Hand-over after the visit to the cleaning contractor

They clean lobbies, shops and corridors, partly during opening hours, with one cleaner looking after several sites. They want a low driverless floor scrubber-dryer that washes hard floors and leaves them dry enough to walk on. We would build 300 a year.

What they asked for:

- At least 1,000 m² an hour on open floor, before turns, with a scrubbed path of 350 mm or more.
- At least 9 litres of clean water on board, and room for as much dirty water. Detergent is always in it.
- 1.5 hours of work from a charge. Their chargers give 29 V at up to 15 A.
- It must pass a 700 mm aisle, be no longer than 850 mm, and park under a worktop 600 mm high.
- No more than 75 kg dry. Two people lift it into a van, with up to 400 N on each side. People will sit on it: allow 500 N on top.
- It drives over 1:12 ramps between areas, without scrubbing there. It must stay put on a ramp when the power goes, and a flat machine must still be pushable by hand.
- It works among the public. It must stop short of stairs, stop when it touches someone, and have a stop button that anyone can reach.
- The cleaner changes the brushes without tools.

Cost: about €6,000 to build, complete. We are a sheet-metal and plastics-forming shop. No single tool may cost more than €15,000, and two fitters build each machine from start to finish.

---

**What the brief amounts to**

- Climbing: 75 kg plus 13 kg of water on a 1:12 ramp needs 88 × 9.81 × 0.083 = 72 N.
- Lifting: 75 × 9.81 / 2 = 368 N a side, so the handholds are laid out for 400 N.
- Energy: I allow 600 W, so 1.5 h takes 900 Wh.

**Scrubbing 1,000 m² an hour**

1. *Two disc brushes, turning against each other.* One 350 mm disc at 0.8 m/s gives 0.35 × 0.8 × 3600 = 1,008 m²/h, with nothing to spare, and takes 350 mm of length. Two 208 mm discs at 210 mm centres scrub 418 mm, or 1,204 m²/h, and leave a nook ahead of where they meet for the front castor.

2. *The deck rests on its own weight.* A 2 mm stainless deck hangs on two 100 mm parallel links. A 500 N actuator lifts it 30 mm, but its rod has a slotted eye and can only pull. An actuator that pressed the brushes down would need force control as the tufts wear. At about 70 N of deck weight and friction of 0.5, each brush needs 35 × 0.5 × 0.08 = 1.4 N m; its gear motor gives 5. The skirt slides in the deck's slots, so it adds only its own weight to the floor.

3. *Magnets hold the brushes.* Two pins drive each brush and two magnets hold it. With the bumper pulled off and the deck raised, a push on the rim drops it.

**Leaving the floor dry**

4. *A trailing squeegee that gives way.* A blade fixed to the frame is cheaper, but a squeegee that catches the water in turns reaches far past the brushes, so it meets walls first. This one swings 15° each way on an upright pin, is centred by two springs, and has guide rollers that stand 26 mm beyond the body. It hangs under two hand knobs in open slots, so it pulls free if it snags. Links and an actuator like the deck's raise it 30 mm.

5. *Air carries the water up.* A 200 W suction motor draws through the recovery tank. The inlet is a swan neck that spills at 462 mm; the level sensor stops work at 428 mm, and a float shuts the air above that.

**Pulling on a ramp**

6. *Hub motors.* A 63 mm gear motor on the axle line, 86 mm up, would reach 117 mm and break through the floor plate at 106 mm into the battery's place. A 171.5 mm hub motor leaves that free. The ramp asks 36 × 0.086 = 3.1 N m a wheel, against 8 rated. The spring-applied brakes, also 8 N m each, hold 187 N without power. A hand lever behind each door releases them.

7. *Sprung rear castors.* With three rigid castors the drive wheels would hang 8 mm clear at the foot of a 1:12 ramp (262/12 × 158/420). Rear castors with 20 mm of travel give 158/12 = 13 mm there instead.

**Where 10 litres go as they turn dirty**

8. *Clean tank behind the axle, recovery tank above it.* Stacking 9 litres of dirty water on the clean tank would bring its level to about 510 mm, with float and lid still above it, and keep all the water behind the axle for the whole run. Here the weight moves forward as the work goes on. With only the clean tank full, the centre of mass lies about 10 mm behind the axle, and the rear castors carry that.

9. *Battery low between the bulkheads.* Eight lithium iron phosphate cells suit a 29 V charger: 25.6 V × 42 Ah = 1,075 Wh.

**Being lifted and sat on**

10. *A welded steel frame carries everything.* It is a 4 mm floor plate with two 4 mm bulkheads. Aluminium would be lighter, but the mass limit doesn't call for it. Steel grips between the bulkheads roof the doors' finger recesses, so nobody lifts by a plastic cover. At 400 N the flange sees 400 × 12.5 / (102 × 3²/6) = 33 MPa, and the web, 198 mm long, 400 × 198 / 4 / (3 × 30²/6) = 44 MPa. A sitter's weight passes through the lid's rear half to four rubber buffers on a 5 mm aluminium seat, and so to the frame.

11. *Formed ABS covers.* An injection tool for a shell 580 mm wide would break the €15,000 limit. Nine covers are formed from sheet over cheap tools and trimmed. This needs draft, generous corners and bonded brackets in place of moulded bosses.

**Electronics beside a water machine**

12. The front bulkhead separates the electronics from battery, pump and tanks. Most leads pass it low down through trimmed windows, three through a grommet higher up. The board sits under a cover on a foam gasket, its leads in rubber combs. One contactor carries 54 A at peak, behind a 60 A main fuse. Stop button, key or charger opens it, which cuts the wheel, brush, lift, pump and suction motors and lets the brakes fall in.

**Seeing stairs and people**

13. A lidar looks out through a slot round the nose, and a depth camera looks down from above. Two drop sensors meet the floor 360 mm ahead of the front castor. Braking from 0.8 m/s within 240 mm takes 0.8²/(2 × 0.24) = 1.3 m/s²; with 0.1 s of delay the whole stop takes 0.24 + 0.8 × 0.1 = 0.32 m, or 320 mm. With no eye at the back, a reversing machine could put its rear castors over a stair. So two more drop sensors sit in the rear cover's recess and see over the squeegee to the floor about 120 mm behind it. In reverse the drive is held to 0.3 m/s, which with 0.1 s of delay stops it within 0.3²/(2 × 1.3) + 0.3 × 0.1 = 0.065 m, or 65 mm. The bumper floats on four rubber mounts and trips a switch from the front or either flank.

**Making, at 300 a year**

- Frame: mild steel, laser-cut, bent, welded, powder coated. The 4 mm plates take M4 threads directly.
- Deck, links, squeegee head and arms: stainless 304, because they run in detergent; pivots are reamed in line.
- Squeegee carrier: laser-cut aluminium plate, bored and tapped.
- Tanks: rotation-moulded HDPE, 4.5 mm wall, with neck, feet and sump in one piece.
- Latch, bumper rails, inlet and switch wells: sintered PA12, no tools.
- Strainer and board cover: injection moulded; both are small.
- Blades: 3 mm natural rubber, cut flat. Brush hubs, pins and guide rollers: turned.
- Bought: wheel and brush motors, actuators, castors, battery, drive, computer, sensors, pump, valve, suction motor, hinges, locks.

**Assembly and service**

1. Weld the frame; fit bumper mounts, wheels, castors, lift links and actuators.
2. Fit battery and valve, then clean tank, fuses and pump. A straight driver reaches the screws of valve, fuses and pump through holes in the opposite bulkhead; the valve goes first, because the clean tank covers one of its holes. Slide the tank shelf in from the side.
3. Fit the electronics to the front bulkhead, plug the board, then cover it.
4. Build deck and squeegee lift aside and pin them to their links. Push on the brushes.
5. Fit sensors, lid seat, recovery tank and lid.
6. Plug in and screw on the rear and front covers; their looms have slack for this. Add bumper, drain hose, doors and squeegee.

For a battery change the doors come off, the recovery tank lifts out through the lid, and the shelf slides out.

**Check against the brief**

- Output and path: met, 1,204 m²/h against 1,000 and 418 mm against 350. A 2 mm gap between the brushes relies on the tufts spreading.
- Water: met, 11 litres usable and 10 litres recovered, for 9 asked. The recovery tank can end a run first.
- Dry floor: to be tested. The rear blade spans about 600 mm behind a path of 418 mm.
- Run time: met on paper when new, 1,075/600 = 1.8 h; aged to 80% the battery gives 1.4 h, so it must be resized once the draw is measured. One filling lasts the 1.5 h only at 11/90 = 0.12 l/min; at more, the cleaner refills on the way. Charging at 15 A takes about 2.8 h.
- Aisle, length, height: met, 634 mm over the rollers, 737 mm (about 772 with the squeegee swung), 505 mm, within 700, 850 and 600.
- Mass: met on the 61 kg budget; the built weight may be nearer 67 kg. To be weighed.
- Lifting 400 N a side: 33 and 44 MPa suit the steel grip; its welds are to be tested. Sitting 500 N: to be tested on the lid's rear half; its front half and the 3 mm visor lack buffers, and need a support worked out.
- Ramp: motor and brake torque met. Grip, driving and standing, to be tested: with empty tanks I estimate 240 N on the drive wheels at the foot, for a pull of about 50 N. The raised tail wheels clear the floor there by only 1 mm, and can ride up.
- Pushing a flat machine: met, once both doors are off. One that died at work drags its deck and squeegee, which only power lifts. The squeegee unscrews by hand; the deck drags with about 70 × 0.5 = 35 N.
- Stairs: met on distance if the tyres hold, going forward with 360 mm seen against 320 mm needed, and in reverse with about 120 mm against 65 mm; to be tested on dark and shiny floors. Braking takes 88 × 1.3 = 114 N of grip on a floor just wetted: to be tested too, and the speed cut if it slips.
- Stop on touch: missed at full speed. The bumper gives 6 mm and the stop takes 320 mm, so it protects only at creeping speed, and only round the nose: doors, rollers and tail feel nothing. The lidar must stop the machine first, and the sensor posts hide 6° on each side from it. Before release it must be rated for guarding people, see past the posts and stop the machine short of anyone in its way; its price and size are to be checked. Slowing alone won't do: a switch trips after 1.4 of the 6 mm, and 0.1 s of delay at 0.05 m/s uses up the rest. Doors, rollers and tail must feel touch too; the rollers, which are there to meet walls, may run on only along one that the lidar has seen. In reverse, where only a sonar looks back, the stop takes 65 mm, so the tail's sensing must yield by more.
- Stop button: on top, about 500 mm up and 410 mm in from the right. That anyone can stoop to it isn't shown: to be tried with users, and a second stop added if not.
- Brushes without tools: met, though a 28 mm brush has only 4 mm to spare under the raised skirt. The squeegee comes off by hand too, but its blades need a hex key.
- Detergent: to be tested. Deck, links and squeegee head are stainless, but castors and brush plates are zinc-plated steel, and the brush hubs and suction stub are bare aluminium. The steel must become stainless (magnetic for the plates), the aluminium anodised. Foam lifts no float: unless the float's mesh stops it, a defoamer must go in.
- €6,000: not costed. Formed covers, sintered small parts and bought drives serve it; the rated lidar tells against it. Tool limit: to be quoted. Two fitters: the sub-assemblies suit them; hours not costed.
- Also open: in turns the floor's drag swings the squeegee off centre, and cooling of the electronics is to be tested; spring force and heat are to be worked out first.
- The changes needed before release are not in the model yet: it still has the unrated lidar with its view blocked by the posts, the 42 Ah battery, and the zinc-plated and bare aluminium parts named above. It lacks any touch sensing on doors, rollers and tail, and a support under the lid's front half and the visor.

design.py (build123d, millimetres) builds the pieces and their assembly, and ends with product, the parts list, where each made piece names the folder of its shop programs. Part 1 of 5:

FILE: design.py
"""Low autonomous floor scrubber-dryer. The nose points to -y, +x is the robot's left, the origin is on the floor between the doors."""
import functools
import math

from build123d import *


X, Y, Z = Vector(1, 0, 0), Vector(0, 1, 0), Vector(0, 0, 1)
SIDES = (1, -1)  # left, right
FOOT = (Align.CENTER, Align.CENTER, Align.MIN)
HEAD = (Align.CENTER, Align.CENTER, Align.MAX)
CLEAR = {3: 3.4, 4: 4.5, 5: 5.5, 6: 6.6, 8: 9}  # ISO 273 medium

# ---------------------------------------------------------------- skin
TOP = 500
WALL = 3  # formed ABS
BOND = 0.1  # methacrylate glue line
WAIST_Y = -30  # widest line
# z, half width, nose y, tail y, fullness of nose and of tail, rise of the visor
HULL = [
    (0, 291, -357, 325, 3.15, 3.7, 8),
    (140, 290, -351, 325, 3.3, 3.7, 8),
    (240, 287, -346, 324, 3.5, 3.65, 6),
    (328, 282, -341, 321, 3.9, 3.6, 6),
    (400, 275, -329, 317, 4.4, 3.55, 8),
    (450, 265, -307, 310, 4.9, 3.45, 7),
    (480, 255, -282, 301, 5.2, 3.35, 5),
    (494, 245, -258, 292, 5.4, 3.2, 2),
    (499, 237, -240, 281, 5.4, 3.1, 0),
    (TOP, 228, -224, 266, 5.4, 3.0, 0),
]
NOSE_FALL = 2  # degrees by which the top falls toward the nose
FRONT_SEAM, REAR_SEAM = -106, 95.5
VISOR_END = -108  # of visor and surround; the lid's front edge swings past it with 2.3 to spare
DOOR_Y, DOOR_Z = (-102.5, 94), 36
SEAM = 1.5
BUMPER_Z, BELT_Z, REAR_Z, REAR_BELT_Z = 26, 142.5, 119, 332
BUMPER_TRAVEL = 6  # in any direction, until it lands on the chassis
BUMPER_PROUD = 6  # of the shell's nose: the bumper leads the black front by 9 head-on, and by 5.5 or more within 35 degrees; a switch trips after 1.4
BUMPER_END = DOOR_Y[0] - BUMPER_TRAVEL - 1
SLOT_Z, SLOT_END = (132, 155), -163  # lidar slot
GROOVE_W, CHIN_RADIUS, DOOR_GROOVE_RADIUS = 2.5, 42, 30
# Sunk parts of the skin: rows of (z, depth), and end walls as (point, normal out of the hollow).
DENT_RADIUS, SLOT_CORNER, WINDOW_CORNER, GRIP_CORNER = 3, 10, 16, 12
BUMPER_BEVEL = [(10, 8), (66, -3)]
SLOT_GROOVE = [(116, -6), (134, 12), (150, 12), (168, -6)]
SLOT_PLAN = [(-310, -400), (-310, -124), (-262, -172), (262, -172), (310, -124), (310, -400)]
WINDOW_DENT = [(215, -4), (231, 6), (249, 6), (257, -4)]
WINDOW_ENDS = [((168, -332, 240), (-0.88, 0.42, 0.2)), ((251, -267, 240), (-0.12, 0.97, -0.2)), ((244, -274, 226), (-0.09, 0.72, -0.69))]
REAR_DENT = [(137, -4), (186, 18), (283, 18), (303, -4)]
REAR_PLAN = [(310, 420), (310, 214), (235, 241), (-235, 241), (-310, 214), (-310, 420)]  # at the recess's foot
REAR_SLANT = -0.27  # its ends lean forward
REAR_LIGHT = (255.5, 236)  # x, z
GRIP = [(300, 484), (260, 484), (255, 475.5), (241, 473.5), (241, 463), (271, 440), (300, 440)]  # x, z
GRIP_ENDS = [((256, -89, 477), (-0.55, -0.75, -0.37)), ((254, 69, 477), (-0.55, 0.75, -0.37))]
GRIP_WINDOW, GRIP_LIP_X = ((-9.5, 470), (117, 18)), 249  # middle and size (y, z) of the opening under the recess's lip, through which the fingers take the frame's grip
LOUVRE_W, LOUVRE_RISE, LOUVRE_Z, LOUVRE_Y = 3, 1.8, (166, 329), (-77, 70)
LOUVRE_LAND, LOUVRE_WALL = 3, 2.82  # the sheet is drawn thinner beside the louvres
LOUVRE_FEET = (-131, -111, -91, -71, -51, -20, 0, 20, 40)
DOOR_GROOVE = [(-110, BELT_Z), (-48, BELT_Z), (57, REAR_BELT_Z), (102, REAR_BELT_Z)]  # y, z
CHIN_GROOVE = [(-174, 231), (-152, 194), (152, 194), (174, 231)]  # x, z
LOCK_AT, LOCK_HOLE, LOCK_FLATS = (70, 306), 19.2, 16.2  # y, z
SOCKET_AT, SOCKET_HOLE = (108, 225), 12.2  # y, z
OVAL_Z, OVAL_HOLE, LAMP_HOLE = 268, 14, 8
REAR_DROP_AT = (176, 215)  # x, z of the drop sensors in the rear recess; they meet the floor near x = 265, y = 500, behind the squeegee and in the drive wheels' tracks
# The black front is laid out on a plane that leans 45 degrees: x across, v up the slope.
SLOPE = Plane((0, 0, 0), x_dir=X, z_dir=(0, -1, 1))
OPENING = [(0, -51), (60, -50.5), (115, -48), (140, -45), (156, -36), (165, -20), (173, -1), (189, 39), (205, 82), (220, 130), (230, 179), (233, 228), (234, 276), (234, 310)]
VISOR_EDGE = [(0, -30), (50, -29.5), (95, -28), (116, -25), (130, -17), (140, -3), (149, 13), (170, 53), (188, 95), (202, 140), (210, 187), (213, 232), (215, 278), (215, 312)]
LIP = [(-146, -38), (-116, -68), (116, -68), (146, -38)]
LIP_DEPTH, FLANGE_W, LAND_W, VISOR_LAP = 9, 13, 8, 5
CAMERA_WINDOW, CAMERA_RADIUS = [(-44, 173), (-33, 112), (33, 112), (44, 173)], 12
SCREEN_Y, SCREEN_SIZE = -174, (130, 78)
SWITCH_X, SWITCH_Y, SWITCH_HOLE = 119, -174, 38
TOP_SLOT = ((-170, -220), (-201, -134), 16)
LID_X, LID_Y, LID_FULLNESS, LID_SKIRT = 224, (-103, 250), 2.4, 10
LID_WALL = 2.8  # 3 mm sheet after forming
LATCH_X, LATCH_Y, PADDLE_Y = 56, 177, 199  # the finger recess lies between the last two
HINGE_X, HINGE_AXIS, HINGE_SCREW_Z, LID_OPEN = 190, (-97.5, 493), 470, 95  # y, z
LATCH_AXIS, LATCH_LIFT, LATCH_TRAY_Z, HOOK_RAMP = (236, 491), 15, 476, 18
HINGE_W, HINGE_PITCH, HOOK_Y = 50, 30, (-11, -6)  # the hook's stem, from the latch's pins
LID_FRAME_Z = TOP - LID_WALL - BOND - 3  # its underside
HINGE_PEG_D, HINGE_PEG_Y = 4, 20  # two on each flap locate the lid
STRIKE_Y, SEAT_Z, SEAT_T = 231.5, 464, 5  # the lid's seat, whose inner edge is the latch's strike; its underside
SEAT_LUG_X, SEAT_POST_AT, SEAT_POST_D, SEAT_THREAD = 226, (42, 252), 12, 12
LID_BUFFERS, LID_BUFFER = [(80, 228), (198, 135)], (20, 20)  # diameter, height
WELL_DEPTH, SWITCH_PANEL_HOLE = 16, 22.3  # IEC 60947 panel hole
STOP_DEPTH, STOP_DISH = 14, 64  # a palm pushes the button home, and fingers reach round it to free it
CAMERA_AT, CAMERA_TILT, CAMERA_DEPTH, CAMERA_SCREWS = (0, -277, 472.5), 15, 12, 44  # it sees the floor from 0.9 m before the nose
SILL = (-300, 461)  # y, z: the floor of the camera's recess falls to it, and drains over it

# ---------------------------------------------------------------- frame
T = 3  # steel sheet
CHASSIS_Z, CHASSIS_T = 110, 4  # its top face; the bulkheads are as thick, for a full M4 thread
FLOOR_PAN = CHASSIS_Z - CHASSIS_T
TAIL_NOTCH_X, HEAD_WINDOW = 100, ((0, 83), (84, 102), 6)  # at the foot of a ramp the raised squeegee's knobs and head ride up into them
FRONT_WALL, REAR_WALL = (-107, -103), (95, 99)  # the bulkheads, from y to y
COVER_SCREW, COVER_LEAN = 22, 3  # from a bracket's corner to its screw; its bonded leg leans in
FRONT_FIX_Z, LOWER_FIX_Z, UPPER_FIX_Z = (215, 425), (196, 318), (358, 425)
SHELL_STEP, SHELL_LEAN, SHELL_SCREW, SHELL_REACH = 12, 2, 17, 30  # the front shell's brackets reach past the bulkhead, to be screwed from the side
ACCESS_D = 10  # holes for a straight driver
LEDGE_X, LEDGE_Z, LEDGE_W, FOAM_T = 214, (458, 493), 17, 5
BAR_AT, BAR_D, BAR_WALL = (253, 392), 16, 1.5  # x, z of the lifting bars behind the doors
GRIP_X, GRIP_Z, GRIP_W = (229.5, 247.5), (440, 473), 102  # the steel grips: from web to tip; from the web's foot to where the fingers bear
MUDGUARD_X, MUDGUARD_Z, MUDGUARD_T = (211, 272), 183, 1.5
MOUNTS, MOUNT_D, MOUNT_H, MOUNT_PLATE = [(262, -135), (240, -235)], 15, 15, 1.5  # the bumper's rubber mounts
RAIL_DEPTH, RAIL_T, RAIL_JAW, MOUNT_PIN, MOUNT_THROAT = 11, 3.8, 3, 6, 5.3
GUARD_FIX_Y = (116, 158)
GUARD_X = 246  # set in to clear the swinging guide roller at any lift
GUARD_RELIEF_Y, GUARD_RELIEF_Z = (149, 170), 80  # the raised squeegee's end swings in under the guard
RAIL_Z, HANGER_Y, HANGER_W, HANGER_T, HANGER_REACH, DOOR_LIFT = 345, -30, 80, 1.5, 11, 11
HANGER_BOND = 0.18  # glue line of the hangers and the bumper's rails
SHELF_Z, SHELF_T, SHELF_PLAY, SHELF_LUG_X, SHELF_HOLE = 294, 2, 2, 224, 8  # the play to each bulkhead and the wide holes take up the weldment's errors
WHEEL_D, WHEEL_X, WHEEL_Y = 171.5, (219, 271), 5
AXLE_Z, AXLE_D, AXLE_FLATS = WHEEL_D / 2, 16, 14
BRAKE_X, BRAKE_LEVER, BRAKE_W, BRAKE_THROW = (214.5, 221), 128, 12, 15  # the hand release: inner face at the hub and above the tyre; length; width; degrees
BRACKET_X, BRACKET_T, BRACKET_BOLTS = 209, 5, [(183, -45), (183, 45)]  # y from the axle
CASTORS = [(0, -280), (125, 140), (-125, 140)]
CASTOR_H, CASTOR_D, CASTOR_TRAIL, CASTOR_HOLES = 70, 50, 23, 48
CASTOR_TRAVEL, PAD_T, SPRING_CUP = 20, 8, 34  # of the sprung rear castors; the cup rises into the chassis
BATTERY, BATTERY_Y, BATTERY_STOP_X, BUFFER_AT = (290, 148, 178), -26, 80, (70, 205)
CLINCH_HOLE = 6.4  # self-clinching nut M5
STRAP_W, STRAP_T, STRAP_FOOT = 24, 2, 12
BATTERY_STRAP_Y, TANK_STRAP_Y, TANK_PLAY = -24, 140, 3.5

# ---------------------------------------------------------------- both lifts
LINK, LINK_W, LIFT = 100, 54, 30  # between pivots; inside width; travel
LINK_RUN, LINK_HEEL = math.sqrt(LINK**2 - (LIFT / 2) ** 2), 15
FORK_W, PIN_D, BUSH_D = LINK_W + 2 * T + 2.6, 8, 10
SPACER_D = (8.2, 12)
ACTUATOR, ACTUATOR_EYE, LUG_REACH = 190, 20, 24  # pin to pin as the load touches the floor
FLOAT, OVERRUN = 40, 10  # travel of the pin in the rod's slotted eye; how much further the rod runs out at work
DECK_PIVOTS, SQUEEGEE_PIVOTS = [(-124, 165), (-124, 205)], [(-44, 50), (-28, 84)]  # y, z on the frame; the lower squeegee link is set forward, clear of the rod's eye
DECK_PINS = [(y - LINK_RUN, z - LIFT / 2) for y, z in DECK_PIVOTS]
SQUEEGEE_PINS = [(y + LINK_RUN, z - LIFT / 2) for y, z in SQUEEGEE_PIVOTS]
DECK_LUG, SQUEEGEE_LUG = ((y, pin[1] + math.sqrt(ACTUATOR**2 - (y - pin[0]) ** 2)) for y, pin in ((FRONT_WALL[0] - LUG_REACH, DECK_PINS[1]), (REAR_WALL[0] - LUG_REACH, SQUEEGEE_PINS[1])))

# ---------------------------------------------------------------- brush deck but for the skirt
BRUSH_X, BRUSH_Y, BRUSH_D, BRUSH_Z = 105, -168, 208, (18, 28)  # the disc, above its tufts
DECK_Z, DECK_T, DECK_REAR, TOWER_Y = 54, 2, -70, -183
MOTOR_D, MOTOR_PCD, SHAFT_D, KEY = 63, 50, 12, 4
KEYWAY_TO = SHAFT_D / 2 + 1.8  # DIN 6885
HUB_SPIGOT, DRIVE_PIN_D, DRIVE_PIN_R, NOZZLE_R = 36, 6, 24, 46
HUB_D, HUB_T, MAGNET_D, CLUTCH_T = 62, 8, 10, 1.5
SKIRT_NOSE, SKIRT_Z, SKIRT_T, SKIRT_SCREW_Z = -345, (2, 50), 3, 32
SKIRT_FLOAT, SKIRT_BUSH, SKIRT_PLAY = OVERRUN, (4.2, 6, 4, 10), 0.5  # it rises in the deck's slots as the brushes wear; bore, diameter, length, flange
SKIRT_PATH = [(795, 7, 24), (160, 66, 24), (185, 14, 64)]  # from the middle: outer radius, turn, straight after it
STRIP_T, STRIP_W, TAB_W = 1.5, 12, 20

# ---------------------------------------------------------------- squeegee
SWING_Y, SWING, SWING_PIN_D, BOSS_D, BOSS_BORE = 115, 15, 10, 26, 12
HEAD_Y, HEAD_Z, ARM_T = 91, (24, 71), 5
SPRING_X, SPRING_Y, SPRING_Z, SPRING_D, SPRING_WIRE, POST_D = 27, (104, 185), 58.5, 10, 1.6, 5
CARRIER_Z, CARRIER_X = (24, 44), 290
REAR_ARC, FRONT_ARC = (-162, 479, 39), (-306, 577, 29)  # centre y, radius of the carrier's face, half angle of the blade
BLADE_T, BLADE_H, BAND_T, BAND_Z, BAND_SCREW_Z = 3, 43, 1.5, (16, 43), 33
BAND_THREAD, END_SCREW_Y, END_Y = 12, 205, (189.5, 216.5)
REAR_BAND_SCREWS, FRONT_BAND_SCREWS = (5, 16, 31), (4, 11, 22)  # degrees from the middle
NOTCH, NOTCH_ANGLES = (7, 7), (2.5, 8, 14, 20, 25.5)
STUB_Y, STUB_D, STUB_BORE, STUB_PLAY, STUB_TOP, STUD = 294, 32, 27, 0.1, 78, (65, 290)
ROLLER_AT, ROLLER_D, ROLLER_BORE, ROLLER_Z = (279, 214), 76, 8.2, (56, 74)
ROLLER_DISH = (10, 30, 3)  # in its top: from radius to radius, depth
TAIL_X, TAIL_Y, TAIL_D, TAIL_ARM_Z, TAIL_FOOT_Y = 162, 354, 44, 69, 268

# ---------------------------------------------------------------- water and air
TANK_WALL, TANK_R, TANK_CORNER = 4.5, 12, 35
DIRTY_TANK = ((-227, 227), (-92, 93), (SHELF_Z, 489))  # 10 l up to its sensor; it lifts out between the lid's hinges and the grips
SUMP, SUMP_R, SUMP_PLAY = ((-198, -150), (-72, -24), (256, SHELF_Z + 10)), 8, 3
DRAIN_Z, DRAIN_D, DRAIN_BORE, DRAIN_HOLE, DRAIN_WAY = 277, 24, 19, 20, 15  # the hose; its tail's hole in the sump, and bore
DRAIN_X, DRAIN_RUNS, DRAIN_BEND = -247, (80, -60, 30), 20  # the stowed hose: where each of its three runs ends in y
MOUTH_Y, MOUTH, MOUTH_R = 7, (330, 114), 25
GASKET_T, GASKET_WALL, GASKET_GROW = 5.7, 1.2, (12, 2)  # as fitted, and 7 when free; its outer and inner edge, from the mouth
STRAINER, STRAINER_Z, STRAINER_WALL, STRAINER_EYE, STRAINER_VENT = (100, 64), (-70, 18), 2, 33, (38, 24)
# The levels: the sensor stops work at 428, the float's windows begin at 449, its ball shuts at about 455, and the inlet's lip lies at 462.5.
INLET_Z, INLET_BORE, INLET_RISE, INLET_BEND, INLET_END = 450, 25, 25, 26, -69  # the swan neck; its end, from the tank's rear face
SUCTION_AT, DIRTY_LEVEL_AT = (-140, 365), (100, 428)
STANDPIPE_Y, CAGE_AT, CAGE_D, CAGE_Z, CAGE_WINDOW_Z, BALL_D = 62, (52, 84), 48, (400, 493), (449, 472), 40  # x and y from the suction port
CLEAN_X, CLEAN_Y, CLEAN_TOP, HOSE_WAY = 200, (105, 290), 345, (62, 238)  # 13 l, 11 of them above its sensor
NECK_AT, NECK_D, NECK_TOP = (118, 195), 70, 464
TAP_AT, CLEAN_LEVEL_AT, PORT_D, PORT_WAY = (-156, 138), (163, 150), 12, 24  # the last: their holes in the bulkhead
SOFT_GRIP = 0.5  # by which soft plugs are larger than their holes
SPIGOT_D, SEAL_WALL, SEAL_LIP = 36, 1.5, 1.5  # push-in fittings sit in rubber seals, squeezed from 2 to 1.5
NECK_GROOVE_D, NECK_GROOVE = 29, (INLET_END + 4, INLET_END + 7)  # in the inlet tail, where the strainer hangs; y of its flanks
TANK_FOOT_AT, TANK_FOOT_D = (110, 215), 44
BARB_D, EXHAUST_R, EXHAUST_AT = 5.5, 78, (-205, -188)
PUMP_AT, FILTER_AT, VALVE_AT = (-191, 245), (-180, 162), (-195, 228)  # x, z on the bulkheads

# ---------------------------------------------------------------- electrics
BOARD_AT, BOARD, BOARD_HOLES, STANDOFF = (-174, 230), (140, 90), (130, 80), 8
BOARD_BOX, BOX_WALL, BOX_SCREWS, BOX_STEP = (158, 108, 46), 2, 174, (38, 4, 26)  # beyond the step the cover is low, for the raised brush motor
BOX_DRAFT, BOX_GASKET, BOX_LIFT = 1, (3.5, 2.3), 1.5  # degrees; the gasket's width and free height; the gap that it is squeezed to
COMB_T, COMB_LAP, COMB_SQUEEZE = 5, 3, 0.4  # the rubber combs round the leads
PLUGS = {  # on the board, from its middle; no two have the same series and number of poles
    "supply": (48, 34), "left brush": (22, 34), "right brush": (0, 34), "deck": (-24, 34), "squeegee": (-38, 34), "suction": (-52, 34), "front loom": (-63, 14), "rear loom": (-63, -14),
    "water": (-46, -39), "stop": (-22, -39), "key": (0, -38), "computer": (62, 12), "fan": (61, 28),
}
COMBS = {  # each lead's place along the cover's wall, its height over the bulkhead, and its diameter
    "side": {"stop": (13, 35, 4), "key": (13, 26, 4), "computer": (21, 26, 4), "right brush": (21, 35, 6), "fan": (29, 26, 4), "left brush": (29, 35, 6),
             "supply": (37, 35, 7), "lamps": (37, 25, 4), "deck": (45, 26, 4), "suction": (45, 35, 3)},
    "lower": {"bumper": (-66, 30, 3), "rear loom": (-58, 30, 4), "pump": (-48, 30, 4), "valve": (-40, 30, 4), "squeegee": (-30, 30, 4), "coil": (-20, 30, 3)},
}
DRIVE_AT, COMPUTER_AT, CONTACTOR_AT, FUSE_AT = (160, 235), (108, 382), (195, 225), (195, 251)
FAN_AT, FAN, FAN_BORE, FAN_PITCH = (203, 372), (80, 25), 76, 71.5  # standard 80 x 25 fan
VENT_W, VENT_PITCH, OUTLET_X, OUTLET_Z = 7, 11, -218, [(292, 340), (386, 424)]  # the fan's grille; the outlet beside the suction motor
DRIP_AT, DRIP_RAIL, DRIP_FALL = (200, 430), (76, 7), 6  # over both, on the wet side
LOOM_WINDOW = ((132, 149), (152, 46), 6)  # middle, size, radius
FRONT_SOCKET_AT, REAR_SOCKET_AT, BATTERY_SOCKET_AT, SOCKET_EARS, SOCKET_WAY = (0, 425), (250, 268), (250, 235), 48, (20, 30)
LIDAR_Y, NOSE_SWITCH_X, FLANK_SWITCH_Y, PLUNGER = -288, 120, -185, (20, 5)  # the plunger's reach and height
# The drop sensors look through the lidar slot, 25 degrees down and 15 outward. They meet the floor at x = 260, y = -620:
# 360 before the front castor and in the drive wheels' tracks. From the drive's limit of 0.8 m/s the robot stops in 320, with 0.1 s of delay.
SENSOR_POST, DROP_TILT, DROP_SPLAY, DROP_RISE, DROP_EARS = (166, -269), 25, 15, 46, 32
EAR_T = 2
WHEEL_CABLE_AT, FRONT_CABLE_AT, REAR_CABLE_AT = (158, -72), (252, 294), (226, 203)
GROMMET, EXHAUST_GROMMET = 22, 36  # their holes


# ---------------------------------------------------------------- drawing aids
def at(point, up=Z, across=None):
    """A place whose z axis points along up."""
    return Location(Plane(point, x_dir=across, z_dir=up))


def both(half):
    """A symmetric outline from its half at +x."""
    return [*half, *[(-p[0], *p[1:]) for p in reversed(half) if p[0]]]


def outline(points, radius=0):
    """A face through corners (u, v) or (u, v, radius)."""
    face = Face(Wire.make_polygon([p[:2] for p in points]))
    for p in points:
        if r := p[2] if len(p) > 2 else radius:
            face = face.fillet_2d(r, [face.vertices().sort_by_distance((*p[:2], 0))[0]])
    return face if face.normal_at().Z > 0 else -face


def prism(plane, shape, start, end):
    """The flat shape, drawn on plane, from one height above it to another."""
    return Solid.extrude((plane.offset(start) * shape).face(), plane.z_dir * (end - start))


def brick(xs, ys, zs):
    return Solid.make_box(*(abs(b - a) for a, b in (xs, ys, zs)), Plane((min(xs), min(ys), min(zs))))


def holes(d, points, along, depth):
    """Holes from these points, along a direction."""
    with Locations(*[at(p, along) for p in points]):
        Cylinder(d / 2, depth, align=FOOT, mode=Mode.SUBTRACT)


def pegs(d, points, along, length):
    with Locations(*[at(p, along) for p in points]):
        Cylinder(d / 2, length, align=FOOT)


def turned(profile):
    """Revolves corners (radius, z) about z."""
    revolve(Plane.XZ * outline(profile), Axis.Z)


def shifted(points, by):
    """An open run of points moved sideways to its left, with mitred corners."""
    run = [Vector(p) for p in points]
    normals = [Z.cross(b - a).normalized() for a, b in zip(run, run[1:])]
    pairs = zip([normals[0], *normals], [*normals, normals[-1]])
    return [tuple(p + (m + n) * (by / (1 + m.dot(n))))[:2] for p, (m, n) in zip(run, pairs)]


def slot(a, b, width):
    a, b = Vector(a), Vector(b)
    with BuildSketch() as shape:
        with Locations((a + b) / 2):
            SlotCenterToCenter((b - a).length, width, rotation=math.degrees(math.atan2(b.Y - a.Y, b.X - a.X)))
    return shape.face()


def rounded(centre, size, radius):
    w, h = size[0] / 2, size[1] / 2
    return outline([(centre[0] + u * w, centre[1] + v * h) for u, v in ((-1, -1), (1, -1), (1, 1), (-1, 1))], radius)


def disc(centre, d):
    return Face(Wire.make_circle(d / 2, Plane((*centre, 0))))


# ---------------------------------------------------------------- the skin as a body
def hull_row(s):
    """The sizes at place s between the rows, on curves that never overshoot them."""
    last = len(HULL) - 1
    k = min(int(s), last - 1)
    t = s - k

    def rate(i, j):
        a, b = (HULL[n][j] - HULL[n - 1][j] for n in (max(i, 1), min(i + 1, last)))
        return 2 * a * b / (a + b) if a * b > 0 else 0

    return [(1 + 2 * t) * (1 - t) ** 2 * HULL[k][j] + t * (1 - t) ** 2 * rate(k, j) + t * t * (3 - 2 * t) * HULL[k + 1][j] + t * t * (t - 1) * rate(k + 1, j) for j in range(len(HULL[0]))]


def hull_point(s, angle, part):
    z, half, nose, tail, nose_n, tail_n, rise = hull_row(s)
    if part == "visor":
        half, nose = half + rise / 2, nose - rise
    if part == "bumper":
        nose -= BUMPER_PROUD
    c, d = math.cos(angle), math.sin(angle)
    reach, n = (tail - WAIST_Y, tail_n) if d > 0 else (WAIST_Y - nose, nose_n)
    r = (abs(c) ** n + abs(d) ** n) ** (-1 / n)
    y = WAIST_Y + reach * r * d
    fall = (FRONT_SEAM - y) * math.tan(math.radians(NOSE_FALL)) * (z / TOP) ** 4 if part != "body" else 0
    return Vector(half * r * c, y, z - fall)


def ring(s, depth, part, level=False):
    """The skin's outline at place s, moved inward by depth; a level one stays at its height."""
    last, points, count = len(HULL) - 1, [], 56
    for k in range(count):
        a = math.pi / 2 + 2 * math.pi * k / count + (part == "body") * math.pi
        round_it = hull_point(s, a + 0.001, part) - hull_point(s, a - 0.001, part)
        up = hull_point(min(s + 0.001, last), a, part) - hull_point(max(s - 0.001, 0), a, part)
        if s == last:
            up = hull_point(s, a + math.pi, part) - hull_point(s, a, part)
        point = hull_point(s, a, part) - round_it.cross(Z if level or s == 0 else up).normalized() * depth
        points.append(Vector(point.X, point.Y, hull_row(s)[0]) if level else point)
    return Wire([Edge.make_spline(points, periodic=True, parameters=list(range(count + 1)))])


@functools.cache
def skin(depth=0, part="body"):
    """The robot's outer body less depth all round. part: "body", "nose" (whose top falls forward), "visor" (raised) or "bumper" (set forward)."""
    return Solid.make_loft([ring(k / 2, depth, part) for k in range(2 * len(HULL) - 1)])


def on_skin(start, toward, depth=0, part="body"):
    """Where a line first meets the skin, and the skin's outward normal there."""
    start = Vector(start)
    point, normal = min(skin(depth, part).find_intersection_points(Axis(start, toward)), key=lambda hit: (hit[0] - start).length)
    return point, normal if normal.dot(Vector(toward)) < 0 else -normal


def on_slope(x, v, depth, part):
    return on_skin(SLOPE.from_local_coords((x, v, 900)), -SLOPE.z_dir, depth, part)[0]


def groove_line(plane, corners, radius, part="body"):
    """A run with rounded corners, laid on the skin from the side that plane faces."""
    with BuildLine(mode=Mode.PRIVATE) as line:
        FilletPolyline(*corners, radius=radius)
    run = line.wire()
    count = round(run.length / 8)
    return Edge.make_spline([on_skin(plane.from_local_coords(run @ (k / count) + Z * 500), -plane.z_dir, 0, part)[0] for k in range(count + 1)])


def groove(line, outward):
    """A half-round seam along a line on the skin."""
    count = round(line.length / 6)
    cuts = [Plane(line @ s, x_dir=(line % s).cross(outward).cross(line % s), z_dir=line % s) for s in (k / count for k in range(count + 1))]
    add(Solid.make_loft([Wire.make_circle(GROOVE_W / 2, plane) for plane in cuts]), mode=Mode.SUBTRACT)


def walled(body, ends, depth):
    for point, normal in ends:
        normal = Vector(normal).normalized()
        body = body.split(Plane(Vector(point) + normal * depth, z_dir=normal), Keep.BOTTOM)
    return body


def row_place(z):
    """The place between the rows at which the skin has this height."""
    low, high = 0, len(HULL) - 1
    for _ in range(40):
        low, high = ((low + high) / 2, high) if hull_row((low + high) / 2)[0] < z else (low, (low + high) / 2)
    return low


def dent(rows, depth, part, ends=(), plan=None, slant=0, corner=0):
    """What a sunk band takes out of the skin, grown by depth; corner rounds its ends."""
    foot, rows, lean = rows[0][0] + 0.5, shifted(rows, depth), Z + Y * slant
    rings = [ring(row_place(z), sunk, part, level=True) for z, sunk in rows]
    plan = outline(shifted(plan, depth * lean.length)) if plan else rounded((0, 0), (800, 800), 0)
    low, high = rows[0][0] + 0.5, rows[-1][0] - 0.5
    hollow = (walled(Solid.extrude(plan.moved(Pos(Z * foot + lean * (low - foot))), lean * (high - low)), ends, depth) - Solid.make_loft(rings, ruled=True)).solid()

    def creases(solid):
        return {edge for face in solid.faces() if face.geom_type != GeomType.PLANE for edge in face.edges() if low + 1 < edge.center().Z < high - 1}

    if corner and ends:
        rear = max(point[1] for point, _ in ends)
        hollow = hollow.fillet(corner + depth, [edge for edge in hollow.edges().filter_by(GeomType.LINE) if low + 1 < edge.center().Z < high - 1 and edge.center().Y > rear - 10 and abs((edge % 0).X) > 0.9])
    elif corner:
        hollow = hollow.fillet(corner + depth, [edge for edge in creases(hollow) if not rows[1][0] - 0.5 < edge.center().Z < rows[2][0] + 0.5])
        floor = min((face for face in hollow.faces() if face.geom_type != GeomType.PLANE), key=lambda face: (abs(face.center().X) > 1, abs(face.center().Z - (low + high) / 2)))
        return hollow.fillet(DENT_RADIUS + depth, floor.edges())
    return hollow.fillet(DENT_RADIUS + depth, creases(hollow)) if len(rows) > 2 else hollow


def mirrored(ends):
    return [((-p[0], *p[1:]), (-n[0], *n[1:])) for p, n in ends]


# ---------------------------------------------------------------- formed covers
BUMPER_BOX = ((-320, 320), (-400, BUMPER_END), (BUMPER_Z, BELT_Z - SEAM / 2))
FRONT_BOX = ((-320, 320), (-400, FRONT_SEAM), (BELT_Z + SEAM / 2, 520))
DOOR_BOX = ((LID_X + SEAM, 320), DOOR_Y, (DOOR_Z, 520))
LOWER_BOX = ((-320, 320), (REAR_SEAM, 400), (REAR_Z, REAR_BELT_Z - SEAM / 2))
UPPER_BOX = ((-320, 320), (REAR_SEAM, 400), (REAR_BELT_Z + SEAM / 2, 520))


def cover_body(box, depth, part="body"):
    """The skin inside a cover's box; the inner body runs a little past it."""
    past = 2 * depth
    return skin(depth, part) & brick(*[(low - past, high + past) for low, high in box])


def bumper_shape(body, depth):
    return body - dent(BUMPER_BEVEL, depth, "bumper") - dent(SLOT_GROOVE, depth, "bumper", plan=SLOT_PLAN, corner=SLOT_CORNER)


def front_shape(body, depth):
    windows = [dent(WINDOW_DENT, depth, "nose", ends, corner=WINDOW_CORNER) for ends in (WINDOW_ENDS, mirrored(WINDOW_ENDS))]
    return body - dent(SLOT_GROOVE, depth, "nose", plan=SLOT_PLAN, corner=SLOT_CORNER) - windows


def door_shape(body, depth):
    grip = walled(prism(Plane.XZ, outline(shifted(GRIP, -depth)), -150, 150), GRIP_ENDS, depth).solid()
    grip = grip.fillet(GRIP_CORNER + depth, [edge for edge in grip.edges() if edge.center().X < GRIP[5][0] and edge.center().Z < GRIP[4][1] - 5 and abs((edge % 0).Y) < 0.9])
    grip = grip.fillet(2 + depth, [edge for edge in grip.edges() if edge.bounding_box().max.X < GRIP[3][0] + 1 or (edge.center().X < GRIP[2][0] - 5 and edge.center().Z > GRIP[3][1])])
    body = (body - grip).solid()
    return body.fillet(depth * 0.42, next(wire for face in body.faces() for wire in face.inner_wires()).edges()) if depth else body


def lower_shape(body, depth):
    return body - dent(REAR_DENT, depth, "body", plan=REAR_PLAN, slant=REAR_SLANT)


def shell(box, shape=lambda body, depth: body, part="body"):
    """The wall of a cover: its outer body less its inner one."""
    add(shape(cover_body(box, 0, part), 0))
    add(shape(cover_body(box, WALL, part), WALL), mode=Mode.SUBTRACT)


def slot_room():
    return brick((-320, 320), (-400, SLOT_END), SLOT_Z)


def u_curve(half):
    """The smooth U through a half outline on the slope."""
    points = [(-x, v) for x, v in reversed(half[1:])] + half
    return Edge.make_spline([Vector(p) for p in points], parameters=list(range(len(points))))


def u_points(half, outward=0, count=79):
    curve = u_curve(half)
    turns = [curve.geom_adaptor().LastParameter() * k / (count - 1) for k in range(count)]
    return shifted([curve.geom_adaptor().Value(t).Coord()[:2] for t in turns], -outward)


def u_face(half, outward=0):
    curve = Edge.make_spline([Vector(p) for p in u_points(half, outward)])
    return Face(Wire([curve, Edge.make_line(curve @ 1, curve @ 0)]))


def lid_plan(grow=0, front=LID_Y[0]):
    """The lid's outline: straight beside the doors, a full curve behind them."""
    arc = []
    for k in range(25):
        c, s = math.cos(math.pi * k / 24), math.sin(math.pi * k / 24)
        r = (abs(c) ** LID_FULLNESS + abs(s) ** LID_FULLNESS) ** (-1 / LID_FULLNESS)
        arc.append(Vector((LID_X + grow) * r * c, REAR_SEAM + (LID_Y[1] + grow - REAR_SEAM) * r * s))
    sides = Wire.make_polygon([arc[-1], (-LID_X - grow, front), (LID_X + grow, front), arc[0]], close=False)
    return Face(Wire([Edge.make_spline(arc, tangents=[Y, -Y]), *sides.edges()]))


@functools.cache
def window_lamp(side):
    return on_skin((side * 500, -590, 240), (-side, 1, 0), WINDOW_DENT[1][1], "nose")


def rear_lamp(side):
    """The plane of the end wall of the rear recess, at the middle of its light."""
    outer, inner = (Vector(side * x, y, REAR_DENT[0][0] + 0.5) for x, y in REAR_PLAN[1:3])
    wall = Plane(outer, z_dir=(inner - outer).cross(Z + Y * REAR_SLANT) * side)
    return Vector(wall.intersect(Axis((side * REAR_LIGHT[0], 0, REAR_LIGHT[1]), Y))), wall.z_dir


@functools.cache
def lock_seat(side):
    return on_skin((side * 500, *LOCK_AT), (-side, 0, 0))


@functools.cache
def socket_seat():
    return on_skin((500, *SOCKET_AT), -X)


@functools.cache
def oval_seat():
    return on_skin((0, 500, OVAL_Z), -Y, REAR_DENT[1][1])


@functools.cache
def rear_drop_seat(side):
    return on_skin((side * REAR_DROP_AT[0], 500, REAR_DROP_AT[1]), -Y, REAR_DENT[1][1])


def through_wall(d, seat):
    holes(d, [seat[0] + seat[1] * 2], -seat[1], WALL + 4)


def make_bumper():
    with BuildPart() as p:
        shell(BUMPER_BOX, bumper_shape, "bumper")
        add(slot_room(), mode=Mode.SUBTRACT)
    return p.part


def opening_shapes():
    return [u_face(OPENING), outline([(*LIP[0], 0), (*LIP[1], 22), (*LIP[2], 22), (*LIP[3], 0)])]


def chin_groove():
    return groove_line(Plane.XZ, CHIN_GROOVE, CHIN_RADIUS, "nose")


def make_front_shell():
    with BuildPart() as p:
        shell(FRONT_BOX, front_shape, "nose")
        add(slot_room(), mode=Mode.SUBTRACT)
        for shape in opening_shapes():
            add(prism(SLOPE, shape, 300, 700), mode=Mode.SUBTRACT)
        groove(chin_groove(), -Y)
        for side in SIDES:
            through_wall(LAMP_HOLE, window_lamp(side))
    return p.part


@functools.cache
def surround_lines():
    """The surround's outer and inner face as lines along the U: flange, lip, ramp and land."""
    under, over, half = WALL + BOND, -WALL - BOND, len(u_points(OPENING)) // 2
    lip = [min(max((LIP[3][0] + 4 - abs(x)) / 36, 0), 1) * (v < 0) for x, v in u_points(OPENING)]
    drop = OPENING[0][1] - LIP[1][1]
    lines = [
        [on_slope(x, v - drop * f, under, "nose") for (x, v), f in zip(u_points(OPENING, FLANGE_W)[half:], lip[half:])],
        [on_slope(x, v - drop * f, under, "nose") for (x, v), f in zip(u_points(OPENING, 6)[half:], lip[half:])],
        [on_slope(x, v - drop * f / 2, under, "nose") + Y * (LIP_DEPTH - under) * f for (x, v), f in zip(u_points(OPENING, 3)[half:], lip[half:])],
        [on_slope(x, v, under, "nose") for x, v in u_points(OPENING, -1.6)[half:]],
        [on_slope(x, v, over, "visor") for x, v in u_points(VISOR_EDGE, LAND_W)[half:]],
        [on_slope(x, v, over, "visor") for x, v in u_points(VISOR_EDGE)[half:]],
    ]
    lines[3:4] = [[p + (q - p).normalized() * 1.5 for p, q in zip(lines[3], beside)] for beside in (lines[2], lines[4])]  # both valleys are eased
    lines[2:3] = [[p + (q - p) / 4 for p, q in zip(lines[2], beside)] for beside in (lines[1], lines[3])]
    lines = [[Vector(-p.X, p.Y, p.Z) for p in reversed(line[1:])] + line for line in lines]
    inner = []
    for i, line in enumerate(lines):
        inner.append([])
        for k, point in enumerate(line):
            along = line[min(k + 1, len(line) - 1)] - line[max(k - 1, 0)]
            normals = [along.cross(lines[j + 1][k] - lines[j][k]).normalized() for j in (i - 1, i) if 0 <= j < len(lines) - 1]
            way = normals[0] + normals[1] if len(normals) == 2 else SLOPE.z_dir
            inner[-1].append(point - way * (WALL / way.dot(normals[0])))
    return lines, inner


def ruled_body(lines):
    """A solid whose faces are ruled from each line to the next, all round, with both ends closed."""
    edges = [Edge.make_spline(line, parameters=list(range(len(line)))) for line in lines]
    faces = [Face.make_surface_from_curves(a, b) for a, b in zip(edges, edges[1:] + edges[:1])]
    ends = [Face(Wire.make_polygon([line[k] for line in lines])) for k in (0, -1)]
    body = Solid(Shell(faces + ends))
    return body.fix()


def square_ends(lines):
    """The lines with their two last points moved on to one plane across the robot."""
    return [[line[0] + Y * (FRONT_SEAM + 60 - line[0].Y), *line[1:-1], line[-1] + Y * (FRONT_SEAM + 60 - line[-1].Y)] for line in lines]


def make_surround():
    outer, inner = surround_lines()
    with BuildPart() as p:
        add(ruled_body(square_ends(outer + inner[::-1])))
        split(bisect_by=Plane.XZ.offset(-VISOR_END))
        split(bisect_by=Plane.YZ)
        mirror(about=Plane.YZ)
    return p.part


def visor_shapes():
    """The openings in the visor's flat top: screen, stop button, key switch and slot."""
    return [rounded((0, SCREEN_Y), (SCREEN_SIZE[0] + 1, SCREEN_SIZE[1] + 1), 3.5), disc((SWITCH_X, SWITCH_Y), STOP_DISH), disc((-SWITCH_X, SWITCH_Y), SWITCH_HOLE), slot(*TOP_SLOT)]


def make_visor():
    with BuildPart() as p:
        add(skin(0, "visor") & prism(SLOPE, u_face(VISOR_EDGE, VISOR_LAP), 300, 700))
        add(skin(WALL, "visor"), mode=Mode.SUBTRACT)
        split(bisect_by=Plane.XZ.offset(-VISOR_END))
        add(prism(SLOPE, outline(CAMERA_WINDOW, CAMERA_RADIUS), 300, 700), mode=Mode.SUBTRACT)
        for shape in visor_shapes():
            add(prism(Plane.XY, shape, TOP - 30, TOP + 10), mode=Mode.SUBTRACT)
    return p.part


def louvres():
    """The two ends (y, z) of each slanted louvre; the one beside the lock is cut short."""
    for foot in LOUVRE_FEET:
        low = max(LOUVRE_Z[0], LOUVRE_Z[0] + (LOUVRE_Y[0] - foot) * LOUVRE_RISE)
        high = min(LOUVRE_Z[1] if foot < -30 else LOCK_AT[1] - 12, LOUVRE_Z[0] + (LOUVRE_Y[1] - foot) * LOUVRE_RISE)
        yield [(foot + (z - LOUVRE_Z[0]) / LOUVRE_RISE, z) for z in (low, high)]


def door_groove():
    return groove_line(Plane.YZ, DOOR_GROOVE, DOOR_GROOVE_RADIUS)


def lock_cutout():
    """Cam lock 19: a round hole with two flats."""
    return (disc(LOCK_AT, LOCK_HOLE + 0.4) & rounded(LOCK_AT, (LOCK_FLATS + 0.2, 30), 0)).face()


def grip_window():
    return rounded(*GRIP_WINDOW, 3.5)


@functools.cache
def make_left_door():
    with BuildPart() as p:
        shell(DOOR_BOX, door_shape)
        add([prism(Plane.YZ, slot(*ends, LOUVRE_W + 2 * LOUVRE_LAND), 265, 320) & skin(LOUVRE_WALL) for ends in louvres()], mode=Mode.SUBTRACT)
        add([prism(Plane.YZ, shape, 265, 320) for shape in (lock_cutout(), *[slot(*ends, LOUVRE_W) for ends in louvres()])], mode=Mode.SUBTRACT)
        add(prism(Plane.YZ, grip_window(), GRIP_X[0], GRIP_LIP_X), mode=Mode.SUBTRACT)
        groove(door_groove(), X)
    return p.part


def make_right_door():
    with BuildPart() as p:
        add(make_left_door().mirror(Plane.YZ))
    return p.part


def make_lower_rear_body():
    with BuildPart() as p:
        shell(LOWER_BOX, lower_shape)
        through_wall(SOCKET_HOLE, socket_seat())
        through_wall(OVAL_HOLE, oval_seat())
        for side in SIDES:
            through_wall(LAMP_HOLE, rear_lamp(side))
            through_wall(OVAL_HOLE, rear_drop_seat(side))
    return p.part


def make_upper_rear_body():
    with BuildPart() as p:
        shell(UPPER_BOX)
        add(prism(Plane.XY, lid_plan(SEAM), TOP - 20, TOP + 10), mode=Mode.SUBTRACT)
    return p.part


def lid_body(depth):
    """A shallow pan with a drafted, bevelled rim, open toward the hinges."""
    rows = shifted([(TOP - LID_SKIRT - 8, -0.6), (TOP - 2.5, 0.2), (TOP, 2.7), (TOP, 20)], depth)[:3]
    return Solid.make_loft([lid_plan(-sunk, LID_Y[0] - 10).moved(Pos(Z=z)).outer_wire() for z, sunk in rows], ruled=True)


def latch_notch():
    return outline([(-LATCH_X - 1, 270, 0), (-LATCH_X - 1, LATCH_Y, 5), (LATCH_X + 1, LATCH_Y, 5), (LATCH_X + 1, 270, 0)])


def make_lid():
    with BuildPart() as p:
        add(lid_body(0) & brick((-300, 300), (LID_Y[0], 300), (TOP - LID_SKIRT, TOP + 5)))
        add(lid_body(LID_WALL), mode=Mode.SUBTRACT)
        add(prism(Plane.XY, latch_notch(), TOP - 20, TOP + 5), mode=Mode.SUBTRACT)
    return p.part


# ---------------------------------------------------------------- fittings of the covers
def window_lens(side):
    point, normal = window_lamp(side)
    plane = Plane(point, x_dir=Z.cross(normal) * side, z_dir=normal * side)
    low, high = WINDOW_DENT[1][0] + 0.8 - point.Z, WINDOW_DENT[2][0] - 1.2 - point.Z
    shape = outline([(-44, low, 2), (37, low, 12), (43, high, 1), (-40, high, 2)])
    return (prism(plane, shape, -30, 30) & skin(WINDOW_DENT[1][1] - 2 - BOND, "nose")) - skin(WINDOW_DENT[1][1] - BOND, "nose")


@functools.cache
def make_left_window():
    with BuildPart() as p:
        add(window_lens(1))
    return p.part


def make_right_window():
    with BuildPart() as p:
        add(make_left_window().mirror(Plane.YZ))
    return p.part


def make_rear_light():
    with BuildPart() as p:
        extrude(rounded((0, 0), (13, 96), 3), 2)
    return p.part


def make_lamp():
    with BuildPart() as p:
        turned([(0, WALL - 0.5), (3.9, WALL - 0.5), (3.9, -BOND), (5, -BOND), (5, -12), (0, -12)])
    return p.part


def camera_place():
    """The middle of the camera's back."""
    view = (-Y).rotate(Axis.X, CAMERA_TILT)
    return at(Vector(CAMERA_AT) - view * CAMERA_DEPTH, view, X)


def make_camera_housing():
    """An open recess with the camera on its back wall, and a hollow behind that for the screws."""
    back, (y, z) = Plane(camera_place()), SILL
    with BuildPart() as p:
        add(brick((-50, 50), (-325, -240), (z - 4, 502)) & skin(WALL + BOND, "visor"))
        add(prism(back, rounded((0, 0), (92, 120), 0), 0, 80) & prism(Plane.YZ, outline([(y - 20, z - 1), (y + 60, z + 3), (y + 60, 520), (y - 20, 520)]), -50, 50), mode=Mode.SUBTRACT)
        add(prism(back, rounded((0, -24), (92, 60), 0), -60, -4), mode=Mode.SUBTRACT)
        for d, places in ((8, [(0, 0)]), (CLEAR[3], ears((0, 0), CAMERA_SCREWS))):
            holes(d, [back.from_local_coords(place) for place in places], -back.z_dir, 4)
    return p.part


def make_camera():
    with BuildPart() as p:
        extrude(slot((-25, 0), (25, 0), 16), CAMERA_DEPTH - 1)
        pegs(10, [(x, 0, CAMERA_DEPTH - 1) for x in (-22, 0, 22)], Z, 1)
        holes(3, ears((0, 0), CAMERA_SCREWS), Z, 5)
    return p.part


@functools.cache
def console(x, y):
    """A place on the visor's flat top."""
    point, normal = on_skin((x, y, 600), -Z, 0, "visor")
    return at(point, normal, X)


def make_screen():
    with BuildPart() as p:
        add(prism(Plane.XY, rounded((0, 0), SCREEN_SIZE, 3), -WALL - BOND, 0))
        add(prism(Plane.XY, rounded((0, 0), (SCREEN_SIZE[0] + 20, SCREEN_SIZE[1] + 16), 3), -20, -WALL - BOND))
    return p.part


def well(d, depth, blend):
    r, top, hole = d / 2, -WALL - BOND, SWITCH_PANEL_HOLE / 2
    with BuildPart() as p:
        turned([(r, top), (r + 7, top), (r + 7, top - 2.5), (r + 2.5, top - 2.5), (r + 2.5, -depth - 3, blend), (hole, -depth - 3), (hole, -depth), (r, -depth, blend)])
    return p.part


def make_switch_well():
    return well(SWITCH_HOLE, WELL_DEPTH, 1)


def make_stop_well():
    return well(STOP_DISH, STOP_DEPTH, 7)


def switch_body(collar):
    turned([(0, collar), (14.5, collar), (14.5, 0), (11, 0), (11, -16), (0, -16)])
    add(brick((-7, 7), (-8, 8), (-38, -16)))


def make_stop_body():
    with BuildPart() as p:
        switch_body(5)
    return p.part


def make_stop_head():
    with BuildPart() as p:
        turned([(0, 5), (7, 5), (7, 10), (17.5, 10), (17.5, 17.5, 2), (12, 19.5), (9, 19.5), (8, 18.5), (0, 18.5)])
        holes(3, [(x, y, 10) for x, y in circle((0, 0), 36.5, 16)], Z, 10)  # flutes, to twist it free
    return p.part


def make_key_switch():
    with BuildPart() as p:
        switch_body(13)
        add(prism(Plane.XZ, outline([(-12, 13, 0), (12, 13, 0), (9, 23, 3), (-9, 23, 3)]), -2, 2))
    return p.part


def make_switch_nut():
    return nut(22, 27, 6)


def make_slot_trim():
    a, b, width = TOP_SLOT
    with BuildPart() as p:
        add(prism(Plane.XY, slot(a, b, width - 2 * BOND), 484, 510) & skin(0, "visor"))
        add(prism(Plane.XY, slot(a, b, width - 5), 486, 510), mode=Mode.SUBTRACT)
    return p.part


def make_charging_socket():
    with BuildPart() as p:
        frame = outline([(-10, -34, 3), (10, -27, 6), (10, 31, 6), (-10, 34, 3)])
        add(prism(Plane.XY, frame, BOND, 2.5))
        add(prism(Plane.XY, Face(frame.outer_wire().offset_2d(-2)) - Face(frame.outer_wire().offset_2d(-2.8)), 1.5, 2.5), mode=Mode.SUBTRACT)  # the seam round its cover
        pegs(SOCKET_HOLE - 0.2, [(0, 0, BOND)], -Z, 24)
    return p.part


def make_socket_nut():
    return nut(12, 15, 3)


def make_rear_sonar():
    with BuildPart() as p:
        with BuildSketch(Plane.XY.offset(BOND)):
            Ellipse(19, 10)
        extrude(amount=2.5)
        pegs(OVAL_HOLE - 0.3, [(0, 0, BOND)], -Z, 9)
        holes(4, [(0, 0, 2)], Z, 2)
    return p.part

def make_rear_drop_sensor():
    """A wedge whose eyes look 45 degrees down, over the squeegee."""
    with BuildPart() as p:
        add(prism(Plane.YZ, outline([(-12, BOND), (-12, 2), (2, 16), (10, 16), (12, 14), (12, BOND)]), -10, 10))
        pegs(OVAL_HOLE - 0.3, [(0, 0, BOND)], -Z, 9)
        holes(5, [(x, y, 9) for x, y in ears((0, -5), 9)], Y - Z, 1)
    return p.part


def make_lock_barrel():
    with BuildPart() as p:
        Cylinder(9.5, 20, align=HEAD)
        Box(LOCK_FLATS - 0.2, 30, 60, mode=Mode.INTERSECT)
        turned([(0, 0), (11.5, 0), (11.5, 1.5), (10.5, 2.5), (9, 2.5), (8, 1.5), (0, 1.5)])
        holes(13.1, [(0, 0, 5)], -Z, 30)
    return p.part


def make_lock_plug():
    with BuildPart() as p:
        pegs(13, [(0, 0, 2.5)], -Z, 22.7)
        add(brick((-3.5, 3.5), (-3.5, 3.5), (-22, -20)))
        add(brick((-3.9, 3.9), (-1.15, 1.15), (-12, 3)), mode=Mode.SUBTRACT)
        holes(5, [(0, 0, -22)], Z, 8)
    return p.part


def make_lock_cam():
    """Drawn open, as the door is hung; a quarter turn brings it under the rail, so that the door can't be lifted off."""
    with BuildPart() as p:
        add(prism(Plane.XY, outline([(-8, -8, 7.9), (35, -8, 3), (35, 8, 3), (-8, 8, 7.9)]), -22.2, -20.2))
        add(brick((-3.55, 3.55), (-3.55, 3.55), (-23, -20)), mode=Mode.SUBTRACT)
    return p.part


def make_lock_nut():
    return nut(19, 22, 3)


def make_hinge_leaf():
    """The fixed half of the lid's friction hinge; the origin is on its axis."""
    back = FRONT_WALL[1] - HINGE_AXIS[0]
    with BuildPart() as p:
        add(brick((-HINGE_W / 2, HINGE_W / 2), (back, back + 4), (-32, -11)))
        for side in SIDES:
            add(prism(Plane.YZ, outline([(back, -14), (back + 4, -14), (1.5, -10), (3, 0), (-1, 0), (-1.8, -9), (back, -11)]), side * 10.2, side * HINGE_W / 2))
            pegs(7, [(side * 10.2, 0, 0)], X * side, HINGE_W / 2 - 10.2)
        pegs(4, [(-11, 0, 0)], X, 22)
        add(prism(Plane.YZ, outline([(-3.6, 0), (-7, 0), (-7, -2), (-3.6, -2)]).rotate(Axis.Z, LID_OPEN), -11, 11))  # the stop
        holes(4, [(s * HINGE_PITCH / 2, back, HINGE_SCREW_Z - HINGE_AXIS[1]) for s in SIDES], Y, 4)
    return p.part


def make_hinge_flap():
    top, half = LID_FRAME_Z - BOND - HINGE_AXIS[1], HINGE_W / 2
    with BuildPart() as p:
        pegs(7, [(-10, 0, 0)], X, 20)
        add(prism(Plane.XY, outline([(-10, 0), (10, 0), (10, 6), (half, 6), (half, 32), (-half, 32), (-half, 6), (-10, 6)]), top - 4, top))
        add(prism(Plane.YZ, outline([(0, 0), (-6, 0), (-5, 3), (0, 3)]), -10, 10))  # its heel
        pegs(HINGE_PEG_D, [(x, y, top) for x, y in ears((0, HINGE_PEG_Y), HINGE_PITCH)], Z, T - 0.5)
        holes(4.05, [(-11, 0, 0)], X, 22)
    return p.part


def make_latch():
    """A paddle that is lifted at its front edge; its hook swings forward off the strike. The hook bears ahead of the pins, so the gasket's push holds it shut.
    Its long, steep ramp lifts the paddle even against a hand that shuts the lid on it. The origin is on its pins."""
    y, z = LATCH_AXIS
    face, hook, (front, back) = TOP + 1 - z, SEAT_Z - 0.8 - z, HOOK_Y
    with BuildPart() as p:
        add(prism(Plane.XY, outline([(-50, PADDLE_Y - y, 5), (50, PADDLE_Y - y, 5), (LATCH_X - 1, 9.5, 3), (1 - LATCH_X, 9.5, 3)]), face - 4, face))
        add(prism(Plane.YZ, outline([(-5, face - 4), (-5, -5, 4), (5, -5, 4), (5, face - 4)]), 0.5 - LATCH_X, LATCH_X - 0.5))
        add(prism(Plane.YZ, outline([(-5, 2), (front, -4), (front, hook - 1 - HOOK_RAMP), (back, hook - 1 - HOOK_RAMP), (0, hook - 1), (0, hook), (back, hook), (back, -7), (0, -4), (0, 2)]), -12, 12))
        for side in SIDES:
            holes(4.3, [(side * LATCH_X, 0, 0)], X * -side, 12)
    return p.part


def make_latch_tray():
    y, z = LATCH_AXIS
    turn = math.radians(LATCH_LIFT)
    stop = y + (HOOK_Y[0] - (z - LATCH_TRAY_Z) * math.sin(turn)) / math.cos(turn)
    with BuildPart() as p:
        add(brick((-LATCH_X - 10, LATCH_X + 10), (LATCH_Y - 8, y + 6), (LATCH_TRAY_Z, TOP - LID_WALL - BOND)))
        add(brick((-LATCH_X, LATCH_X), (LATCH_Y, y + 10), (LATCH_TRAY_Z + 2, TOP)), mode=Mode.SUBTRACT)
        add(brick((-13, 13), (stop, y + 10), (LATCH_TRAY_Z, TOP)), mode=Mode.SUBTRACT)
        pegs(6, [(s * 42, PADDLE_Y + 7, LATCH_TRAY_Z) for s in SIDES], Z, TOP - 3 - LATCH_TRAY_Z)
        holes(4.1, [(-LATCH_X - 10, y, z)], X, 2 * LATCH_X + 20)
    return p.part


def make_lid_frame():
    """A plate bonded under the lid; it carries the hinges, keeps the gasket flat, and rests on the seat's buffers."""
    edge, tray = HINGE_X + HINGE_W / 2 + 1, LATCH_X + 12
    half = [(edge, HINGE_AXIS[0] + 6, 5), (edge, 126, 30), (196, 168, 40), (150, 210, 60), (98, 234, 30), (tray, 238, 3), (tray, LATCH_Y - 10, 3)]
    with BuildPart() as p:
        add(prism(Plane.XY, outline(both(half)), LID_FRAME_Z, LID_FRAME_Z + T))
        add(prism(Plane.XY, mouth(GASKET_GROW[1]), LID_FRAME_Z, TOP), mode=Mode.SUBTRACT)
        holes(HINGE_PEG_D + 0.2, [(x, HINGE_AXIS[0] + HINGE_PEG_Y, LID_FRAME_Z) for x, _ in HINGE_SCREWS], Z, T)
    return p.part


# ---------------------------------------------------------------- sheet metal aids
def fold(edge, outward, toward, width, t, angle=90):
    """A bend of inner radius t from the middle of an edge on the sheet's inner face. Gives the plane of the leg's inner face, y along the leg."""
    edge, outward, toward = Vector(edge), Vector(outward), Vector(toward)
    along = outward.cross(toward)
    axis = Axis(edge + toward * t, along)
    add(Solid.revolve(Face(Wire.make_polygon([edge + along * (u * width / 2) - toward * (v * t) for u, v in ((-1, 0), (1, 0), (1, 1), (-1, 1))])), angle, axis))
    normal = toward.rotate(Axis((0, 0, 0), along), angle)
    return Plane(axis.position - normal * t, x_dir=along, z_dir=normal)


def leg(plane, width, length, t, radius=0):
    """A straight leg after a bend. Gives the middle of its far edge on the inner face."""
    add(prism(plane, outline([(-width / 2, 0, 0), (width / 2, 0, 0), (width / 2, length, radius), (-width / 2, length, radius)]), -t, 0))
    return plane.origin + plane.y_dir * length


def channel(inside, span, cheek):
    """A U of 3 mm sheet: its web's back on y = 0 over span in z, its cheeks toward +y with the outline (y, z)."""
    add(brick((T - inside / 2, inside / 2 - T), (0, T), span))
    for side in SIDES:
        fold((side * (inside / 2 - T), T, sum(span) / 2), X * side, Y, span[1] - span[0], T)
        add(prism(Plane.YZ, outline(cheek), side * inside / 2, side * (inside / 2 + T)))


def cross_holes(d, points):
    holes(d, [(-60, y, z) for y, z in points], X, 120)


def strap(width, height):
    """A hat strap over something of that width and height, with a screw in each foot."""
    t = STRAP_T
    add(brick((-width / 2, width / 2), (-STRAP_W / 2, STRAP_W / 2), (height, height + t)))
    for side in SIDES:
        down = fold((side * width / 2, 0, height), X * side, -Z, STRAP_W, t)
        end = leg(down, STRAP_W, height - 3 * t, t)
        leg(fold(end + X * side * t, -Z, X * side, STRAP_W, t), STRAP_W, 14, t, 3)
    holes(CLEAR[4], [(s * (width / 2 + t + STRAP_FOOT), 0, 0) for s in SIDES], Z, t)


def bracket(lean):
    """An angle with a clinch nut: the seat's back is y = 0 and runs to -x; the bonded leg runs to -y and leans in."""
    heel = 2 * T * math.tan(math.radians(90 + lean) / 2)
    with BuildPart() as p:
        add(prism(Plane.XZ, outline([(-heel, -12, 0), (-heel, 12, 0), (-32, 12, 3), (-32, -12, 3)]), 0, T))
        leg(fold((-heel, -T, 0), X, -Y, 24, T, 90 + lean), 24, 18, T, 3)
        holes(CLINCH_HOLE, [(-COVER_SCREW, 0, 0)], -Y, T)
    return p.part


def make_cover_bracket():
    return bracket(COVER_LEAN)


def make_square_bracket():
    return bracket(0)


def make_shell_bracket():
    """A Z in the place of a cover bracket: its tongue runs to +y through a notch in the bulkhead."""
    t, gap = STRAP_T, 3
    heel = gap * math.tan(math.radians(SHELL_LEAN)) + 2 * t * math.tan(math.radians(90 + SHELL_LEAN) / 2)
    with BuildPart() as p:
        add(brick((t - SHELL_STEP, -heel), (-gap - t, -gap), (-12, 12)))
        leg(fold((-heel, -gap - t, 0), X, -Y, 24, t, 90 + SHELL_LEAN), 24, 17, t, 3)
        leg(fold((t - SHELL_STEP, -gap, 0), -X, Y, 24, t), 24, SHELL_REACH + gap - t, t, 3)
        holes(CLEAR[5], [(-SHELL_STEP, SHELL_SCREW, 0)], -X, t)
    return p.part


def make_shell_lug():
    with BuildPart() as p:
        extrude(outline([(CHASSIS_T, -12, 0), (SHELL_REACH, -12, 4), (SHELL_REACH, 12, 4), (CHASSIS_T, 12, 0)]), CHASSIS_T)
        holes(5, [(SHELL_SCREW, 0)], Z, CHASSIS_T)
    return p.part
